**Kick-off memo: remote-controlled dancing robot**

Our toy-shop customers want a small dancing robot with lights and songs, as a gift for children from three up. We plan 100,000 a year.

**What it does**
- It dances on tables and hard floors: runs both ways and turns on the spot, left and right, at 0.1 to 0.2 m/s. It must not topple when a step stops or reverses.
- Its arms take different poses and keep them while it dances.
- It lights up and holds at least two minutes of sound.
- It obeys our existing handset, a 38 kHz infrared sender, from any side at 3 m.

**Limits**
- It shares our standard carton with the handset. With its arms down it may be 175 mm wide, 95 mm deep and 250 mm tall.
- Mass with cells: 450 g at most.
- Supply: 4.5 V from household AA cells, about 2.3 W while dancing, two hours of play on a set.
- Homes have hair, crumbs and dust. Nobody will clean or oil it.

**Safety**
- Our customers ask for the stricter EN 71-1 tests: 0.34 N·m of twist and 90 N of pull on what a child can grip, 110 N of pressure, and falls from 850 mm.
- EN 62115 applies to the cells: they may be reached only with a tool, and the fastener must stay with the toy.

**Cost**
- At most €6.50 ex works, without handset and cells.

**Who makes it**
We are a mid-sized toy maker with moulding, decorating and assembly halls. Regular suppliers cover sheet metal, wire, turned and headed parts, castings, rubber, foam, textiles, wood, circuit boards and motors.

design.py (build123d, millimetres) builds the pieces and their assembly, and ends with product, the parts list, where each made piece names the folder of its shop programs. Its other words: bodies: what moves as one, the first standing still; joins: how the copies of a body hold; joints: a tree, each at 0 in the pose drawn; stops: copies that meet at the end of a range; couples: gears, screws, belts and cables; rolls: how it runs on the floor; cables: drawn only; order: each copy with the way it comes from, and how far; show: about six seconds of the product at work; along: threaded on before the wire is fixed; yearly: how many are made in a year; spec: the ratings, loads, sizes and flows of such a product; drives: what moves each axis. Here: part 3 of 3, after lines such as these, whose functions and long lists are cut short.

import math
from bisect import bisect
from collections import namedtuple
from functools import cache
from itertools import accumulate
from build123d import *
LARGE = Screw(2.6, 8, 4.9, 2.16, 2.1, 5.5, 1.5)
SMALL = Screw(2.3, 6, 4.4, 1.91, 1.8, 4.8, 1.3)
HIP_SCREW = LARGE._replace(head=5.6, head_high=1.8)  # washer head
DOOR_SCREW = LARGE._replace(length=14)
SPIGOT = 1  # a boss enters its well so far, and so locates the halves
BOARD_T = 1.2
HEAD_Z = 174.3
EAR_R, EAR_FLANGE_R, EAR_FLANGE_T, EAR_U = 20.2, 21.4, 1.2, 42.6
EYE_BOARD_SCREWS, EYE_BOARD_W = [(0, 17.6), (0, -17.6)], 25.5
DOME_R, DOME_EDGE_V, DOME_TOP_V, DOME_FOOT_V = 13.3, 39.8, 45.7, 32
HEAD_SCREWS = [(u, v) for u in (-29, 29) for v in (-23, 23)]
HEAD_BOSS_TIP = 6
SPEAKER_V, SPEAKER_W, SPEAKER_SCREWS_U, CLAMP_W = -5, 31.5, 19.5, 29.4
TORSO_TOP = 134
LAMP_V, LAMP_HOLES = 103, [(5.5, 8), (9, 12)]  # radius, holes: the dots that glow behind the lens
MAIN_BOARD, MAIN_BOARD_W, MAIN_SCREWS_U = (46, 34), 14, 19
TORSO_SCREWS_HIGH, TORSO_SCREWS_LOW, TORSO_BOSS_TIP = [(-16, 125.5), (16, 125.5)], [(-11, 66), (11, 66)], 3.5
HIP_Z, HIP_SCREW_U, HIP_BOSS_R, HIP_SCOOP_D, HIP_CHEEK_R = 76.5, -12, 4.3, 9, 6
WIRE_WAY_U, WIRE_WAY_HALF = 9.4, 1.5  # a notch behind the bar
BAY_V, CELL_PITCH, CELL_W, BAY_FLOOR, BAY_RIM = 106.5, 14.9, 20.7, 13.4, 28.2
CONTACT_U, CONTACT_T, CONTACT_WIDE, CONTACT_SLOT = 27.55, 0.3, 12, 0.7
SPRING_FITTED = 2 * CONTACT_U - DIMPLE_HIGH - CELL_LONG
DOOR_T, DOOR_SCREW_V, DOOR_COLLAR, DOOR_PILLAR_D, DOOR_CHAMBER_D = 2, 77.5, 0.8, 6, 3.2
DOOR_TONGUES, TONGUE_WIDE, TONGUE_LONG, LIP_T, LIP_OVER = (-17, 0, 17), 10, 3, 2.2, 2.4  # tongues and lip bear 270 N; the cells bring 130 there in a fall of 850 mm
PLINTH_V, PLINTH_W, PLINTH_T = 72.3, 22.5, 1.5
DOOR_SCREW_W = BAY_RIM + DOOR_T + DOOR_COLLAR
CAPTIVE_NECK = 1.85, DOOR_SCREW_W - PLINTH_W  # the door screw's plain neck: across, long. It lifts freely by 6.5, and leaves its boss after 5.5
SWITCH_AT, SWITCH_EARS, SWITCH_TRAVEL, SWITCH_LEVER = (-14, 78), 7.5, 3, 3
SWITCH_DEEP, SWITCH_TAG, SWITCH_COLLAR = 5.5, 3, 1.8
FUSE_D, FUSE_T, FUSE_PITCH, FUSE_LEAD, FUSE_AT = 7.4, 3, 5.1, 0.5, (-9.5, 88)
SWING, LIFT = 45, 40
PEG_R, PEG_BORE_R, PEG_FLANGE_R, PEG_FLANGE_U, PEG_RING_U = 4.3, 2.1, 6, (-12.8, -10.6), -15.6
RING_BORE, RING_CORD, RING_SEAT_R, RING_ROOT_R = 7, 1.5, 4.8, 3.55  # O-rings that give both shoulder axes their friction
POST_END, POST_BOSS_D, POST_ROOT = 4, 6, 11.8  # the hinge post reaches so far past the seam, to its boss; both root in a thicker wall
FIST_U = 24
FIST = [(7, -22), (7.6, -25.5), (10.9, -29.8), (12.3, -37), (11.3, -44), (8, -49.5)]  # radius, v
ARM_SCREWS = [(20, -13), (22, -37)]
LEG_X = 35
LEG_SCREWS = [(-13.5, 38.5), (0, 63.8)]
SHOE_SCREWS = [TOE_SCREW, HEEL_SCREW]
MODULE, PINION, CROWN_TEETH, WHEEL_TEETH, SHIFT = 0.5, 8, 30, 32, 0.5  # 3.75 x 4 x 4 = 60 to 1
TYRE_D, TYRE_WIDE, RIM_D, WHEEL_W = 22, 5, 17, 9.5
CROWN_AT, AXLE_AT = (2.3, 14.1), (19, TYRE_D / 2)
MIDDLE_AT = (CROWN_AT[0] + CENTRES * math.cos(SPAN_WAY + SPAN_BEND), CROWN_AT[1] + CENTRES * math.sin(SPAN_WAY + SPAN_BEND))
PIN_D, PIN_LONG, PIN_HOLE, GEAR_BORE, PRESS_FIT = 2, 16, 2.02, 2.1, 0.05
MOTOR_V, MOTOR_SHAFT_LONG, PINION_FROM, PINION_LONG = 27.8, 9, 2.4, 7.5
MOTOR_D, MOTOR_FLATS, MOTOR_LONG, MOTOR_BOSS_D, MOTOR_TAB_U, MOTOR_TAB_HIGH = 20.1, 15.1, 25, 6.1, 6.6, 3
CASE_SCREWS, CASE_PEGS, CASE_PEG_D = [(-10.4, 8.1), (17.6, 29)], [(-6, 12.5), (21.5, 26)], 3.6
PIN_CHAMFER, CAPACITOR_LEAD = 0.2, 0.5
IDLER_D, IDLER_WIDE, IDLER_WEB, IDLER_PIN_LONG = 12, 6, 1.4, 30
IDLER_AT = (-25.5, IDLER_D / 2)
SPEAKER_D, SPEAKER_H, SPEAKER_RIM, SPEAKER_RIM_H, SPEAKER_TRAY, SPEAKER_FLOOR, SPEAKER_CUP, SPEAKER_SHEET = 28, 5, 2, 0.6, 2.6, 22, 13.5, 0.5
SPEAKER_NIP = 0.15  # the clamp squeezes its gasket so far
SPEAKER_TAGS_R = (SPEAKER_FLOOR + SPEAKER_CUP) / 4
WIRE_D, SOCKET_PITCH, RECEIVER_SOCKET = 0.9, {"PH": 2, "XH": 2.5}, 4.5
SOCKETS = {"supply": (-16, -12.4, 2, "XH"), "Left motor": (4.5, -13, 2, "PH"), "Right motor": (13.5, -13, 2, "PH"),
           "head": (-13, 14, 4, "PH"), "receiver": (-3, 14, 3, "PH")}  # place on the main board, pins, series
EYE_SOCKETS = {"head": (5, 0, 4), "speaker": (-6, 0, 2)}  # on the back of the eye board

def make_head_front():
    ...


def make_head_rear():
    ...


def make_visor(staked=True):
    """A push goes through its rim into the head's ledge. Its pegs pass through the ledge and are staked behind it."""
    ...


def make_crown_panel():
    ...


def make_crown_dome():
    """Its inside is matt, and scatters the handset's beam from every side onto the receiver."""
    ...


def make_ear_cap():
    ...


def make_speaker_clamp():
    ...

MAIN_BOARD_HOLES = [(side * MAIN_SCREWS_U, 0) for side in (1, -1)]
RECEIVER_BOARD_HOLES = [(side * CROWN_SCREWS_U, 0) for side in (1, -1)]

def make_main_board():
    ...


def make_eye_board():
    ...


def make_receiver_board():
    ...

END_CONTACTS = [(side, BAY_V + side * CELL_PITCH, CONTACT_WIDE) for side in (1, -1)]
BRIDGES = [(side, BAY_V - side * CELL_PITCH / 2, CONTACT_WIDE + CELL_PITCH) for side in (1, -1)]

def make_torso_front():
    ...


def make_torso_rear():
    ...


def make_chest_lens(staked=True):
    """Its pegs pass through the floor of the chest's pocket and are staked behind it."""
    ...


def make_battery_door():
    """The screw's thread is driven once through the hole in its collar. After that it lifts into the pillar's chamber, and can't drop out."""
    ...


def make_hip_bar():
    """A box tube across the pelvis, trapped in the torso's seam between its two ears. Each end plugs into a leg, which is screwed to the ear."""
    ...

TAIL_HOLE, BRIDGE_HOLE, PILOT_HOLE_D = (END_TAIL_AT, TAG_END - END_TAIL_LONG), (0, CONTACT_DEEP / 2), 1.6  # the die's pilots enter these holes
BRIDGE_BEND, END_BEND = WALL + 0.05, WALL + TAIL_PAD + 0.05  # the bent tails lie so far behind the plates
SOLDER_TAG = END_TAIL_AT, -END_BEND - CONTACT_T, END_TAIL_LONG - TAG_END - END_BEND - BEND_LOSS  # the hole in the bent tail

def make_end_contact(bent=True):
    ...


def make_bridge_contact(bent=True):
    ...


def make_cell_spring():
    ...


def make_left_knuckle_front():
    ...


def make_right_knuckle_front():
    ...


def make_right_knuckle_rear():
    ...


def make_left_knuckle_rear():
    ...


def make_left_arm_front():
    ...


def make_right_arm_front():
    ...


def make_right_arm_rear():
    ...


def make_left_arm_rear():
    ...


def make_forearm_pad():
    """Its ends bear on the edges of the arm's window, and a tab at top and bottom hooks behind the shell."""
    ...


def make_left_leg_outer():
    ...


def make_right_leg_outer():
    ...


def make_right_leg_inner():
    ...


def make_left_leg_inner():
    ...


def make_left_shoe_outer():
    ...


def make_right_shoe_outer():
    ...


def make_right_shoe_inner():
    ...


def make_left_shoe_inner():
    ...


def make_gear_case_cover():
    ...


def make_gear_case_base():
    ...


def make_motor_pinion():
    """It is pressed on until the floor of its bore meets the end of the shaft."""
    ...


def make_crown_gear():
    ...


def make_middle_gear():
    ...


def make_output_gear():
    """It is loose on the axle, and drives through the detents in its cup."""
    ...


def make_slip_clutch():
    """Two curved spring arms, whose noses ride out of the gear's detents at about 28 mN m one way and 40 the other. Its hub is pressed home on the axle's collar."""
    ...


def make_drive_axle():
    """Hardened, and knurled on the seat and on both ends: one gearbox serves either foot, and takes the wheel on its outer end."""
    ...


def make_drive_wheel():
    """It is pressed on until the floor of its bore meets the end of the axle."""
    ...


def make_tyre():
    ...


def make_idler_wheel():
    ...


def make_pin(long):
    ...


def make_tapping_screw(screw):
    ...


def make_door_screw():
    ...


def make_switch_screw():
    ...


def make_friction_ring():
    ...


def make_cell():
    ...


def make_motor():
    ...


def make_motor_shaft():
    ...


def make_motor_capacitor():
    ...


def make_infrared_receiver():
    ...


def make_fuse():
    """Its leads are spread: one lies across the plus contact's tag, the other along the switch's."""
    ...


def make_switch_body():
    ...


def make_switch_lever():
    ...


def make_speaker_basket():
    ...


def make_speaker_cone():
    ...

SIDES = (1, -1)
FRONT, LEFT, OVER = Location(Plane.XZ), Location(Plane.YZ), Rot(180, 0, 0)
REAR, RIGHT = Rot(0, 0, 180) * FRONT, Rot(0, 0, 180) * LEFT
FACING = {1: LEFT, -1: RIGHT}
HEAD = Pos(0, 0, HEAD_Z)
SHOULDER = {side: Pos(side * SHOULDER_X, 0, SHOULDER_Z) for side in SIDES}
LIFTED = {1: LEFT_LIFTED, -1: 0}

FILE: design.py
ARM = {side: SHOULDER[side] * Rot(0, -side * LIFTED[side], 0) for side in SIDES}
LEG = {side: Pos(side * LEG_X, 0, 0) for side in SIDES}
MOTOR = {side: Plane((side * LEG_X, CROWN_AT[0], MOTOR_V), x_dir=(0, 1, 0), z_dir=(0, 0, -1)).location for side in SIDES}
WELL_FLOOR = SMALL.floor + SPIGOT
EYE_BOARD_AT = HEAD * FRONT * Pos(0, 0, EYE_BOARD_W - BOARD_T)
RECEIVER_BOARD_AT = HEAD * Pos(0, 0, DOME_FOOT_V - BOARD_T)
MAIN_BOARD_AT = REAR * Pos(0, LAMP_V, -MAIN_BOARD_W)
SPEAKER_AT = HEAD * REAR * Pos(0, SPEAKER_V, SPEAKER_W + SPEAKER_NIP)
SWITCH_PLACE = REAR * Pos(*SWITCH_AT, PLINTH_W - PLINTH_T)
FUSE_PLACE = REAR * Pos(*FUSE_AT, BAY_FLOOR - END_BEND - CONTACT_T - FUSE_LEAD / 2)
CELLS = [(side, BAY_V + row * CELL_PITCH) for side, row in ((1, -1), (-1, 0), (1, 1))]  # the side of its minus pole, and its height


def in_foot(side, spot, w=0, facing=1):
    """A place on an axis across the foot, so far from the leg's seam."""
    return LEG[side] * FACING[facing] * Pos(facing * spot[0], spot[1], w)


def in_bay(side, v):
    return REAR * Plane((side * (CONTACT_U + CONTACT_T), v, BAY_FLOOR), x_dir=(0, -side, 0), z_dir=(-side, 0, 0)).location


def on_cell_axis(side, v, gap):
    return REAR * Plane((side * (CONTACT_U - gap), v, CELL_W), x_dir=(0, 1, 0), z_dir=(-side, 0, 0)).location


def meshed(pinion_at, wheel_at, pinion_turn):
    """The turn that brings a wheel's gap to its pinion's tooth."""
    way = math.degrees(math.atan2(wheel_at[1] - pinion_at[1], wheel_at[0] - pinion_at[0]))
    return way + 180 + 180 / WHEEL_TEETH - (pinion_turn - way) * PINION / WHEEL_TEETH


MINUS_TAG, PLUS_TAG = (in_bay(side, v) * Pos(SOLDER_TAG) * Pos(0, 0, PILOT_HOLE_D / 2) for side, v, _ in END_CONTACTS)  # at the rim of the hole
SWITCH_TAGS = [SWITCH_PLACE * Pos(u, 0, -SWITCH_DEEP - SWITCH_TAG) for u in (-SWITCH_TRAVEL, 0)]
CROWN_TURN = 90 + 180 / CROWN_TEETH
MIDDLE_TURN = meshed(CROWN_AT, MIDDLE_AT, CROWN_TURN)
OUTPUT_TURN = meshed(MIDDLE_AT, AXLE_AT, MIDDLE_TURN)

if __name__ == "__main__":
    large, small = make_tapping_screw(LARGE), make_tapping_screw(SMALL)
    ear, pad, ring, cell, spring = make_ear_cap(), make_forearm_pad(), make_friction_ring(), make_cell(), make_cell_spring()
    end_contact, bridge, switch_screw, hip_screw = make_end_contact(), make_bridge_contact(), make_switch_screw(), make_tapping_screw(HIP_SCREW)
    case_base, case_cover, motor, shaft, capacitor = make_gear_case_base(), make_gear_case_cover(), make_motor(), make_motor_shaft(), make_motor_capacitor()
    pinion, crown, middle, output, clutch = make_motor_pinion(), make_crown_gear(), make_middle_gear(), make_output_gear(), make_slip_clutch()
    axle, wheel, tyre, idler, gear_pin, idler_pin = make_drive_axle(), make_drive_wheel(), make_tyre(), make_idler_wheel(), make_pin(PIN_LONG), make_pin(IDLER_PIN_LONG)
    assembly = Compound(children=[
        FRONT * make_torso_front(),  # Torso front-1
        REAR * make_torso_rear(),  # Torso rear-1
        *[REAR * Pos(*spot, LARGE.floor - TORSO_BOSS_TIP) * large for spot in TORSO_SCREWS_HIGH + TORSO_SCREWS_LOW],  # Torso screw
        FRONT * make_chest_lens(),  # Chest lens-1
        MAIN_BOARD_AT * make_main_board(),  # Main board-1
        *[MAIN_BOARD_AT * Pos(*spot, BOARD_T) * small for spot in MAIN_BOARD_HOLES],  # Main board screw
        LEFT * Pos(0, HIP_Z) * make_hip_bar(),  # Hip bar-1
        *[in_foot(side, (HIP_SCREW_U, HIP_Z), HIP_SCREW.floor, side) * hip_screw for side in SIDES],  # Hip screw
        *[in_bay(side, v) * end_contact for side, v, _ in END_CONTACTS],  # End contact
        *[in_bay(side, v) * bridge for side, v, _ in BRIDGES],  # Bridge contact
        *[on_cell_axis(side, v, 0) * spring for side, v in CELLS],  # Cell spring
        *[on_cell_axis(side, v, SPRING_FITTED) * cell for side, v in CELLS],  # Cell
        REAR * Pos(0, 0, BAY_RIM) * make_battery_door(),  # Battery door-1
        REAR * Pos(0, DOOR_SCREW_V, DOOR_SCREW_W) * make_door_screw(),  # Door screw-1
        SWITCH_PLACE * make_switch_body(),  # Switch body-1
        SWITCH_PLACE * Pos(-SWITCH_TRAVEL / 2, 0) * make_switch_lever(),  # Switch lever-1
        *[SWITCH_PLACE * Pos(side * SWITCH_EARS, 0, PLINTH_T) * switch_screw for side in SIDES],  # Switch screw
        FUSE_PLACE * make_fuse(),  # Fuse-1
        HEAD * FRONT * make_head_front(),  # Head front-1
        HEAD * REAR * make_head_rear(),  # Head rear-1
        *[HEAD * REAR * Pos(*spot, LARGE.floor - HEAD_BOSS_TIP) * large for spot in HEAD_SCREWS],  # Head screw
        HEAD * FRONT * make_visor(),  # Visor-1
        EYE_BOARD_AT * make_eye_board(),  # Eye board-1
        *[EYE_BOARD_AT * Pos(spot) * OVER * large for spot in EYE_BOARD_SCREWS],  # Eye board screw
        HEAD * FRONT * make_crown_panel(),  # Crown panel-1
        HEAD * Pos(0, 0, DOME_FOOT_V) * make_crown_dome(),  # Crown dome-1
        RECEIVER_BOARD_AT * make_receiver_board(),  # Receiver board-1
        RECEIVER_BOARD_AT * Pos(0, 0, BOARD_T) * make_infrared_receiver(),  # Infrared receiver-1
        *[RECEIVER_BOARD_AT * Pos(spot) * OVER * small for spot in RECEIVER_BOARD_HOLES],  # Crown screw
        *[HEAD * FACING[side] * Pos(0, 0, EAR_U) * ear for side in SIDES],  # Ear cap
        SPEAKER_AT * make_speaker_basket(),  # Speaker basket-1
        SPEAKER_AT * make_speaker_cone(),  # Speaker cone-1
        HEAD * REAR * Pos(0, SPEAKER_V, CLAMP_W) * make_speaker_clamp(),  # Speaker clamp-1
        *[HEAD * REAR * Pos(side * SPEAKER_SCREWS_U, SPEAKER_V, CLAMP_W - SMALL.floor) * OVER * small for side in SIDES],  # Speaker screw
        SHOULDER[1] * FRONT * make_left_knuckle_front(),  # Left knuckle front-1
        SHOULDER[1] * REAR * make_left_knuckle_rear(),  # Left knuckle rear-1
        SHOULDER[-1] * FRONT * make_right_knuckle_front(),  # Right knuckle front-1
        SHOULDER[-1] * REAR * make_right_knuckle_rear(),  # Right knuckle rear-1
        *[SHOULDER[side] * REAR * Pos(0, 0, SMALL.floor - POST_END) * small for side in SIDES],  # Knuckle screw
        *[SHOULDER[side] * FACING[side] * Pos(0, 0, PEG_RING_U) * ring for side in SIDES],  # Swing friction ring
        *[SHOULDER[side] * FRONT * ring for side in SIDES],  # Lift friction ring
        ARM[1] * FRONT * make_left_arm_front(),  # Left arm front-1
        ARM[1] * REAR * make_left_arm_rear(),  # Left arm rear-1
        ARM[-1] * FRONT * make_right_arm_front(),  # Right arm front-1
        ARM[-1] * REAR * make_right_arm_rear(),  # Right arm rear-1
        *[ARM[side] * facing * pad for side, facing in zip(SIDES, (FRONT, REAR))],  # Forearm pad
        *[ARM[side] * REAR * Pos(-side * u, v, WELL_FLOOR) * small for side in SIDES for u, v in ARM_SCREWS],  # Arm screw
        LEG[1] * LEFT * make_left_leg_outer(),  # Left leg outer-1
        LEG[1] * RIGHT * make_left_leg_inner(),  # Left leg inner-1
        LEG[-1] * RIGHT * make_right_leg_outer(),  # Right leg outer-1
        LEG[-1] * LEFT * make_right_leg_inner(),  # Right leg inner-1
        *[in_foot(side, spot, WELL_FLOOR, -side) * small for side in SIDES for spot in LEG_SCREWS],  # Leg screw
        LEG[1] * LEFT * make_left_shoe_outer(),  # Left shoe outer-1
        LEG[1] * RIGHT * make_left_shoe_inner(),  # Left shoe inner-1
        LEG[-1] * RIGHT * make_right_shoe_outer(),  # Right shoe outer-1
        LEG[-1] * LEFT * make_right_shoe_inner(),  # Right shoe inner-1
        *[in_foot(side, spot, WELL_FLOOR, -side) * small for side in SIDES for spot in SHOE_SCREWS],  # Shoe screw
        *[LEG[side] * RIGHT * case_base for side in SIDES],  # Gear case base
        *[LEG[side] * LEFT * case_cover for side in SIDES],  # Gear case cover
        *[in_foot(side, spot, WELL_FLOOR, -1) * small for side in SIDES for spot in CASE_SCREWS],  # Gear case screw
        *[MOTOR[side] * motor for side in SIDES],  # Motor
        *[MOTOR[side] * shaft for side in SIDES],  # Motor shaft
        *[MOTOR[side] * Pos(0, 0, -MOTOR_LONG - MOTOR_TAB_HIGH - CAPACITOR_LEAD / 2) * Rot(0, 90, 0) * capacitor for side in SIDES],  # Motor capacitor
        *[MOTOR[side] * Pos(0, 0, PINION_FROM) * pinion for side in SIDES],  # Motor pinion
        *[in_foot(side, spot, -PIN_LONG / 2) * gear_pin for side in SIDES for spot in (CROWN_AT, MIDDLE_AT)],  # Gear pin
        *[in_foot(side, CROWN_AT) * Rot(0, 0, CROWN_TURN) * crown for side in SIDES],  # Crown gear
        *[in_foot(side, MIDDLE_AT) * Rot(0, 0, MIDDLE_TURN) * middle for side in SIDES],  # Middle gear
        *[in_foot(side, AXLE_AT) * Rot(0, 0, OUTPUT_TURN) * output for side in SIDES],  # Output gear
        *[in_foot(side, AXLE_AT) * Rot(0, 0, OUTPUT_TURN) * clutch for side in SIDES],  # Slip clutch
        *[in_foot(side, AXLE_AT) * axle for side in SIDES],  # Drive axle
        *[in_foot(side, AXLE_AT, WHEEL_W, side) * wheel for side in SIDES],  # Drive wheel
        *[in_foot(side, AXLE_AT, WHEEL_W, side) * tyre for side in SIDES],  # Tyre
        *[in_foot(side, IDLER_AT, -IDLER_PIN_LONG / 2) * idler_pin for side in SIDES],  # Idler pin
        *[in_foot(side, IDLER_AT) * idler for side in SIDES],  # Idler wheel
    ])


# ---------------------------------------------------------------- product

HANDS = [(1, 1, "Left"), (2, -1, "Right")]  # copy, side, name
UP, DOWN, AHEAD, BEHIND = [0, 0, 1], [0, 0, -1], [0, -1, 0], [0, 1, 0]
WHITE, BLACK, BLUE, NATURAL = "#f6f4ee plastic", "#101014 plastic", "translucent #1414c8 plastic", "#e8e4d8 plastic"


def made(material, finish, *names, **words):
    return {name: {"folder": name.lower().replace(" ", "_"), "material": material, "finish": finish, **words} for name in names}


def bought(what, *names, **words):
    return {name: {"bought": what, **words} for name in names}


def copies(name, count, first=1):
    return [f"{name}-{k}" for k in range(first, first + count)]


def pair(name, n):
    """The two copies that limb n has."""
    return copies(name, 2, 2 * n - 1)


def put(names, way=None, travel=40):
    return {"put": [names] if isinstance(names, str) else names, **({"from": way, "travel": travel} if way else {})}


def group(name, *steps):
    return {"group": name, "steps": list(steps)}


def point(place, *spot):
    return [round(c, 2) for c in (place * Pos(*spot)).position]


def hinge(name, on, place, axis, **words):
    return {"name": name, "type": "hinge", "on": on, "moves": name, "at": point(place, 0, 0, 0), "axis": axis, **words}


def lead(colour, start, *way, end):
    """A 28 AWG wire. It leaves and arrives along the directions given with its two ends."""
    spots = [Vector(p) for p in (start[0], *way, end[0])]
    turns = [((b - a).normalized() + (c - b).normalized()).normalized() for a, b, c in zip(spots, spots[1:], spots[2:])]
    return {"d": WIRE_D, "finish": f"{colour} plastic",
            "through": [["trunk", [round(c, 2) for c in spot], [round(c, 2) for c in turn]] for spot, turn in zip(spots, [start[1], *turns, end[1]])]}


def socket(name, pin_number):
    """Where a wire ends in a socket of the main board."""
    u, v, pins, series = SOCKETS[name]
    return point(MAIN_BOARD_AT, u + SOCKET_PITCH[series] * (pin_number - (pins + 1) / 2), v, BOARD_T), AHEAD


def eye_socket(name, pin_number):
    u, v, pins = EYE_SOCKETS[name]
    return point(EYE_BOARD_AT, u - SOCKET_PITCH["PH"] * (pin_number - (pins + 1) / 2), v, 0), AHEAD


def motor_lead(side, hand, pole):
    """Up the leg behind its upper screw, along the back of the hip bar, and over it."""
    x, y, z, apart = side * LEG_X, WIRE_WAY_U - 1.2, HIP_Z + 0.6 * pole, 0.7 * pole
    tab = point(MOTOR[side], -pole * MOTOR_TAB_U, side * 0.6, -MOTOR_LONG - MOTOR_TAB_HIGH)
    end = socket(f"{hand} motor", 1 if pole * side > 0 else 2)
    past_capacitor = [(x + side * 4.5, -1, 56.5), (x + side * 4.5, 4.5, 58.5)] if pole > 0 else []
    leg = [(x + side * (1.5 + apart), 8, 65), (x + side * (0.5 + apart), y + 0.6, z - 3.5), (x - side * 3.5, y, z)]
    torso = [(side * 25, y, z), (side * (20.3 + apart), y, z + 3.5), (side * (17.5 + apart), 4.5, 85.5 + apart), (end[0][0] + side * 3, -3, 87.5 + apart)]
    return lead("red" if pole > 0 else "black", (tab, [side, 0, 0] if pole > 0 else UP), *past_capacitor, *leg, *torso, end=end)


def head_lead(colour, name, pin_number, lane, *way, end):
    """From the main board up through the neck."""
    (x, y, z), _ = socket(name, pin_number)
    return lead(colour, ((x, y, z), BEHIND), (x, -5, z + 1), (lane, 0, TORSO_TOP - 5), (lane, 0, TORSO_TOP + 10), *way, end=end)


def speaker_lead(colour, pin_number):
    """Once round the head, so that it is plugged in while the nape lies beside it."""
    apart = 1.2 * pin_number
    tag = point(SPEAKER_AT, 3 * pin_number - 4.5, -SPEAKER_TAGS_R, -SPEAKER_TRAY - SPEAKER_SHEET - 0.8)
    loop = [(x - apart, y - apart, HEAD_Z + z) for x, y, z in ((8, 18, -16), (22, 12, -8), (24, 12, 10), (8, 14, 18), (-12, 12, 16), (-23, 4, 2), (-16, -4, -8), (-6, -12, -2))]
    return lead(colour, (tag, AHEAD), *loop, end=eye_socket("speaker", pin_number))

def drive_steps(n, side, hand):
    out, back, across = [side, 0, 0], [-side, 0, 0], [1, 0, 0]
    return [
        group(f"motor {n}", put([f"Motor-{n}", f"Motor shaft-{n}"]), put(f"Motor pinion-{n}", DOWN), put(f"Motor capacitor-{n}", UP)),
        group(f"axle {n}", put(f"Drive axle-{n}"), put(f"Slip clutch-{n}", across), put(f"Output gear-{n}", across)),
        group(f"wheel {n}", put(f"Drive wheel-{n}"), put(f"Tyre-{n}", back)),
        group(f"drive {n}", put(f"Gear case base-{n}"), put(pair("Gear pin", n), across), put(f"Crown gear-{n}", across), put(f"@axle {n}", across),
              put(f"@motor {n}", across), put(f"Middle gear-{n}", across), put(f"Gear case cover-{n}", across), put(pair("Gear case screw", n), [-1, 0, 0]), put(f"@wheel {n}", out)),
        group(f"leg {n}", put(f"{hand} shoe inner-1"), put(f"@drive {n}", out, 50), put(f"Idler pin-{n}", out, 50), put(f"Idler wheel-{n}", out),
              put(f"{hand} shoe outer-1", out), put(pair("Shoe screw", n), back), put(f"{hand} leg inner-1", back), put(f"{hand} leg outer-1", out), put(pair("Leg screw", n), back)),
    ]


def arm_steps(n, side, hand):
    return group(f"arm {n}", put(f"{hand} arm front-1"), put([f"Forearm pad-{n}", f"Lift friction ring-{n}"], BEHIND), put(f"{hand} arm rear-1", BEHIND), put(pair("Arm screw", n), BEHIND),
                 put(f"{hand} knuckle front-1", AHEAD), put(f"{hand} knuckle rear-1", BEHIND), put(f"Knuckle screw-{n}", BEHIND), put(f"Swing friction ring-{n}", [-side, 0, 0], 15))


SPRUNG = list(zip(copies("Cell spring", 3), ("Bridge contact-1", "Bridge contact-2", "End contact-1"), ([side, 0, 0] for side, _ in CELLS)))

product = {
    "name": "Dancing toy robot 606-1",
    "yearly": 100000,
    "pieces": {
        **made("ABS", WHITE, "Torso front", "Torso rear", "Head front", "Head rear", "Battery door", "Hip bar", "Speaker clamp",
               *(f"{hand} {piece}" for *_, hand in HANDS for piece in ("knuckle front", "knuckle rear", "arm front", "arm rear", "leg outer", "leg inner"))),
        **made("ABS", BLACK, "Crown panel", "Ear cap", "Forearm pad", *(f"{hand} shoe {half}" for *_, hand in HANDS for half in ("outer", "inner"))),
        **made("PC", BLUE, "Crown dome"),
        **made("PC", BLUE, "Visor", "Chest lens", set=True),
        **made("acetal (POM)", NATURAL, "Gear case base", "Gear case cover", "Motor pinion", "Middle gear", "Slip clutch"),
        **made("acetal (POM)", BLACK, "Drive wheel", "Idler wheel"),
        **made("PA6", NATURAL, "Crown gear", "Output gear"),
        **made("TPE", "black rubber", "Tyre"),
        **made("bolt steel 23MnB4", "steel", "Drive axle"),
        **made("steel DC01", "nickel", "End contact", "Bridge contact", set=True),
        **made("spring steel", "nickel", "Cell spring"),
        **made("FR4", "#182a90 plastic", "Main board", "Eye board", "Receiver board"),
        **bought("TAPPING 2.6x8", "Torso screw", "Head screw", "Eye board screw"),
        **bought("captive tapping screw 2.6 x 14", "Door screw", finish="zinc steel", material="steel", grams=0.6,
                 threads=[{"male": True, "d": DOOR_SCREW.d, "pitch": -0.9, "from": [0, 0, -CAPTIVE_NECK[1]], "to": [0, 0, -DOOR_SCREW.length]}]),
        **bought("TAPPING 2.3x6", "Main board screw", "Crown screw", "Speaker screw", "Knuckle screw", "Arm screw", "Leg screw", "Shoe screw", "Gear case screw"),
        **bought("washer-head tapping screw 2.6 x 8", "Hip screw", finish="nickel", material="steel", grams=0.5,
                 threads=[{"male": True, "d": HIP_SCREW.d, "pitch": -0.9, "from": [0, 0, 0], "to": [0, 0, -HIP_SCREW.length]}]),
        **bought("ISO7045 M2x4", "Switch screw"),
        **bought(f"ISO2338 {PIN_D}x{PIN_LONG}", "Gear pin"),
        **bought(f"ISO2338 {PIN_D}x{IDLER_PIN_LONG}", "Idler pin"),
        **bought(f"ORING {RING_BORE}x{RING_CORD}", "Swing friction ring", "Lift friction ring"),
        **bought("CELL AA", "Cell", grams=23),
        **bought("small brushed DC motor 130, 6 V, 12500 rpm, knurled shaft", "Motor", finish="zinc steel", material="steel", grams=16.6),
        **bought("small brushed DC motor 130, 6 V, 12500 rpm, knurled shaft", "Motor shaft", finish="steel", material="steel", grams=0.3),
        **bought("axial ceramic capacitor 100 nF 50 V", "Motor capacitor", finish="#d8a030 plastic", material="ceramic", grams=0.1),
        **bought("radial resettable PTC fuse, holds 0.9 A, trips at 1.8 A, 30 V", "Fuse", finish="#d8b830 plastic", material="epoxy", grams=0.25),
        **bought("infrared receiver TSOP38238, 38 kHz", "Infrared receiver", finish="black plastic", material="epoxy", grams=0.3),
        **bought("small loudspeaker 28 x 5, 8 ohm, 0.5 W", "Speaker basket", finish="zinc steel", material="steel", grams=5.2),
        **bought("small loudspeaker 28 x 5, 8 ohm, 0.5 W", "Speaker cone", finish="black plastic", material="PET", grams=0.2, flexible=True),
        **bought("panel slide switch SPDT, 30 V 2 A", "Switch body", finish="zinc steel", material="steel", grams=1.2,
                 threads=[{"male": False, "d": 2, "pitch": 0.4, "from": [side * SWITCH_EARS, 0, 0], "to": [side * SWITCH_EARS, 0, -SWITCH_COLLAR]} for side in SIDES]),
        **bought("panel slide switch SPDT, 30 V 2 A", "Switch lever", finish="#c0281e plastic", material="PA6", grams=0.1),
    },
    "bodies": {
        "trunk": ["Torso front-1"],
        "switch": ["Switch lever-1"],
        **{f"{hand} {body}": names for n, _, hand in HANDS for body, names in {
            "swing": [f"{hand} knuckle front-1", f"{hand} knuckle rear-1", f"Knuckle screw-{n}", f"Swing friction ring-{n}", f"Lift friction ring-{n}"],
            "lift": [f"{hand} arm front-1", f"{hand} arm rear-1", f"Forearm pad-{n}", *pair("Arm screw", n)],
            "wheel": [f"Drive axle-{n}", f"Slip clutch-{n}", f"Output gear-{n}", f"Drive wheel-{n}", f"Tyre-{n}"],  # the gear turns on the axle when the clutch slips
            "middle gear": [f"Middle gear-{n}"],
            "crown gear": [f"Crown gear-{n}"],
            "rotor": [f"Motor shaft-{n}", f"Motor pinion-{n}"],
            "idler": [f"Idler wheel-{n}"],
        }.items()},
    },
    "joins": [
        ["Chest lens-1", "Torso front-1", "stake"], ["Visor-1", "Head front-1", "stake"],
        ["Fuse-1", "End contact-2", "solder"], ["Fuse-1", "Switch body-1", "solder"], ["Infrared receiver-1", "Receiver board-1", "solder"],
        *([spring, plate, "solder"] for spring, plate, _ in SPRUNG),
        *([f"{a}-{n}", f"{b}-{n}", how] for n, *_ in HANDS for a, b, how in (
            ("Motor pinion", "Motor shaft", "press"), ("Slip clutch", "Drive axle", "press"), ("Drive wheel", "Drive axle", "press"),
            ("Tyre", "Drive wheel", "press"),  # the tyre is stretched on
            ("Motor capacitor", "Motor", "solder"))),
    ],
    "joints": [
        {"name": "switch", "type": "slide", "on": "trunk", "moves": "switch", "at": point(SWITCH_PLACE, 0, 0, 0), "axis": [-1, 0, 0], "range": [0, SWITCH_TRAVEL]},
        *(joint for n, side, hand in HANDS for joint in (
            hinge(f"{hand} swing", "trunk", SHOULDER[side], [-1, 0, 0], range=[-SWING, SWING], holds_by=[f"Swing friction ring-{n}", "Torso front-1"]),
            hinge(f"{hand} lift", f"{hand} swing", SHOULDER[side], [0, -side, 0], range=[-LIFTED[side], LIFT - LIFTED[side]], holds_by=[f"Lift friction ring-{n}", f"{hand} arm front-1"]),
            hinge(f"{hand} wheel", "trunk", in_foot(side, AXLE_AT), [1, 0, 0]),
            hinge(f"{hand} middle gear", "trunk", in_foot(side, MIDDLE_AT), [1, 0, 0]),
            hinge(f"{hand} crown gear", "trunk", in_foot(side, CROWN_AT), [1, 0, 0]),
            hinge(f"{hand} rotor", "trunk", MOTOR[side], UP),
            hinge(f"{hand} idler", "trunk", in_foot(side, IDLER_AT), [1, 0, 0]))),
    ],
    "stops": [
        *({"joint": "switch", "at": at, "between": ["Switch lever-1", "Switch body-1"]} for at in (0, SWITCH_TRAVEL)),
        *({"joint": f"{hand} swing", "at": at, "between": [f"{hand} knuckle {half}-1", f"Torso {half}-1"]} for *_, hand in HANDS for at, half in ((SWING, "front"), (-SWING, "rear"))),
        *({"joint": f"{hand} lift", "at": at - LIFTED[side], "between": [f"{hand} arm front-1", f"{hand} knuckle front-1"]} for _, side, hand in HANDS for at in (0, LIFT)),
    ],
    "couples": [couple for n, _, hand in HANDS for couple in (
        {"follows": f"{hand} middle gear", "drive": f"{hand} wheel", "ratio": -WHEEL_TEETH / PINION, "between": [f"Middle gear-{n}", f"Output gear-{n}"]},
        {"follows": f"{hand} crown gear", "drive": f"{hand} middle gear", "ratio": -WHEEL_TEETH / PINION, "between": [f"Crown gear-{n}", f"Middle gear-{n}"]},
        {"follows": f"{hand} rotor", "drive": f"{hand} crown gear", "ratio": CROWN_TEETH / PINION, "between": [f"Motor pinion-{n}", f"Crown gear-{n}"]})],
    # At 4.5 V a motor runs free at 9400 rpm, which is 0.18 m/s on the floor. A tyre skids at about 11 mN m, and the peak is below the least at which a clutch slips.
    "drives": [{"joint": f"{hand} wheel", "by": [f"Motor-{n}", f"Motor shaft-{n}"], "rated": 0.015, "peak": 0.02, "speed": 770, "brake": False} for n, _, hand in HANDS],
    "rolls": {"along": AHEAD, "wheels": [[f"{hand} {joint}", f"{piece}-{n}"] for n, _, hand in HANDS for joint, piece in (("wheel", "Tyre"), ("idler", "Idler wheel"))]},
    # One rail: 4.5 V from three AA cells, 0.5 A dancing and 1.1 A at most. Its plus runs from the contact through the resettable fuse and the
    # slide switch, which is the stop, to J1, then through a MOSFET against reversed cells.
    # Left and right motor: a bridge of the DRV8847 each, by J2 and J3, through the hips. It holds a stalled motor to 0.4 A, which is 0.9 W and 32 K.
    # Eye LEDs: an output of the ATtiny1614. Speaker: a BC817 behind the WTN6170 voice chip, which holds 170 s of song and speech. Both by J4,
    # through the neck to the eye board, where the speaker is plugged in. Infrared receiver: an input of the ATtiny1614, by J5, through the neck.
    # The chest LED stands on the main board. There is no brake, encoder or fan: an idle bridge shorts its motor, and the gears hold.
    # The handset is a product of its own, which is packed with the robot; it is left out
    # The supply's leads lie in loops, so that they are plugged in while the back lies beside the front.
    # At a board each lead ends in a keyed JST plug, XH for the supply and PH for the rest, which is not drawn
    "cables": [
        lead("red", (point(SWITCH_TAGS[1], 0, 0, 0), AHEAD), (9.5, 8, 78), (0, 8, 79.5), (-11, 8, 87), (-19, 6.5, 99), (-12, 6.5, 111), (2, 6.5, 116), (16, 5, 110), (19, 0, 98),
             (17, -6, 91), end=socket("supply", 1)),
        lead("black", (point(MINUS_TAG, 0, 0, 0), AHEAD), (-19, 4, 113), (-21.5, 1.5, 101), (-16, 1.5, 91), (-8, 1.5, 96), (-9, 2.5, 112), (0, 3.5, 123), (9, 2, 112), (13, -1, 98),
             (15, -6, 91), end=socket("supply", 2)),
        *(motor_lead(side, hand, pole) for _, side, hand in HANDS for pole in SIDES),
        *(head_lead(colour, "head", k, 7.5 - 1.5 * k, (10 - 2 * k, 2, 158), (10 - 2 * k, -3, 172), (10 - 2 * k, -14, 175), end=eye_socket("head", k))
          for k, colour in enumerate(("yellow", "white", "black", "orange"), 1)),
        *(head_lead(colour, "receiver", k, -1.5 * k, (-4 - 2 * k, 7, 165), (4 - 2 * k, RECEIVER_SOCKET, 190), end=(point(RECEIVER_BOARD_AT, 4 - 2 * k, RECEIVER_SOCKET, 0), UP))
          for k, colour in enumerate(("green", "black", "red"), 1)),
        speaker_lead("white", 1), speaker_lead("yellow", 2),
    ],
    # The leads to the head are plugged into the main board before the back goes on; their other ends, and the speaker's, before the nape does.
    "order": [
        *(step for hand in HANDS for step in (*drive_steps(*hand), arm_steps(*hand))),
        *(group(f"contact {k}", put(plate), put(spring, way, 10)) for k, (spring, plate, way) in enumerate(SPRUNG, 1)),
        group("back", put("Torso rear-1"), put(["Switch body-1", "Switch lever-1"], AHEAD), put(copies("Switch screw", 2), BEHIND),
              put("End contact-2", BEHIND), *(put(f"@contact {k}", BEHIND) for k in (1, 2, 3)), put("Fuse-1", AHEAD)),
        group("face", put("Head front-1"), put("Visor-1", AHEAD), put("Eye board-1", BEHIND), put(copies("Eye board screw", 2), BEHIND)),
        group("receiver", put("Receiver board-1"), put("Infrared receiver-1", UP)),
        group("crown", put("Crown panel-1"), put("Crown dome-1", DOWN), put("@receiver", DOWN), put(copies("Crown screw", 2), DOWN)),
        group("nape", put("Head rear-1"), put(["Speaker basket-1", "Speaker cone-1"], AHEAD), put("Speaker clamp-1", AHEAD), put(copies("Speaker screw", 2), AHEAD, 45)),
        group("hips", put("Hip bar-1"), *(put(name, [side, 0, 0], 50) for n, side, _ in HANDS for name in (f"@leg {n}", f"Hip screw-{n}"))),
        put("Torso front-1"), put("Chest lens-1", AHEAD), put("Main board-1", BEHIND), put(copies("Main board screw", 2), BEHIND), put("@hips", BEHIND, 70),
        *(put(f"@arm {n}", BEHIND, 60) for n, *_ in HANDS),
        put("@back", BEHIND, 60), put(copies("Torso screw", 4), BEHIND, 50),
        put("@face", AHEAD, 60), put(copies("Ear cap", 2), BEHIND, 50), put("@crown", BEHIND, 50), put("@nape", BEHIND, 60), put(copies("Head screw", 4), BEHIND, 60),
        put(copies("Cell", 3), BEHIND), {"put": ["Battery door-1"], "path": [[0, 0, -TONGUE_LONG - 0.3], [0, 20, 0]]}, put("Door screw-1", BEHIND),
    ],
    "show": [
        {"light": True, "move": {"Left lift": 30, "Right lift": 34}, "seconds": 1},
        {"move": {"roll": 150, "Left swing": 40, "Right swing": -40}, "seconds": 1.5},
        {"move": {"roll": 40, "Left swing": -40, "Right swing": 40}, "seconds": 1.2},
        {"move": {"roll": 140, "Left swing": 40, "Right swing": 40}, "seconds": 1.2},
        {"move": {"roll": 0, "Left swing": 0, "Right swing": 0, "Left lift": 0, "Right lift": 0}, "seconds": 1.4},
    ],
    "spec": {"grams": 345, "size": [None, None, 220], "volts": 4.5, "watts": 2.3,
             "loads": [{"joint": "Left swing", "newton_metres": 0.34}, {"joint": "Left lift", "newton_metres": 0.34},
                       {"on": "Left arm front-1", "newtons": 90, "way": [FIST_U, 0, FIST[3][1]], "at": point(ARM[1], FIST_U, -FIST[3][0], FIST[3][1])},
                       {"on": "Left leg outer-1", "newtons": 90, "way": DOWN},
                       {"on": "Crown dome-1", "newtons": 110, "way": DOWN}]},
}
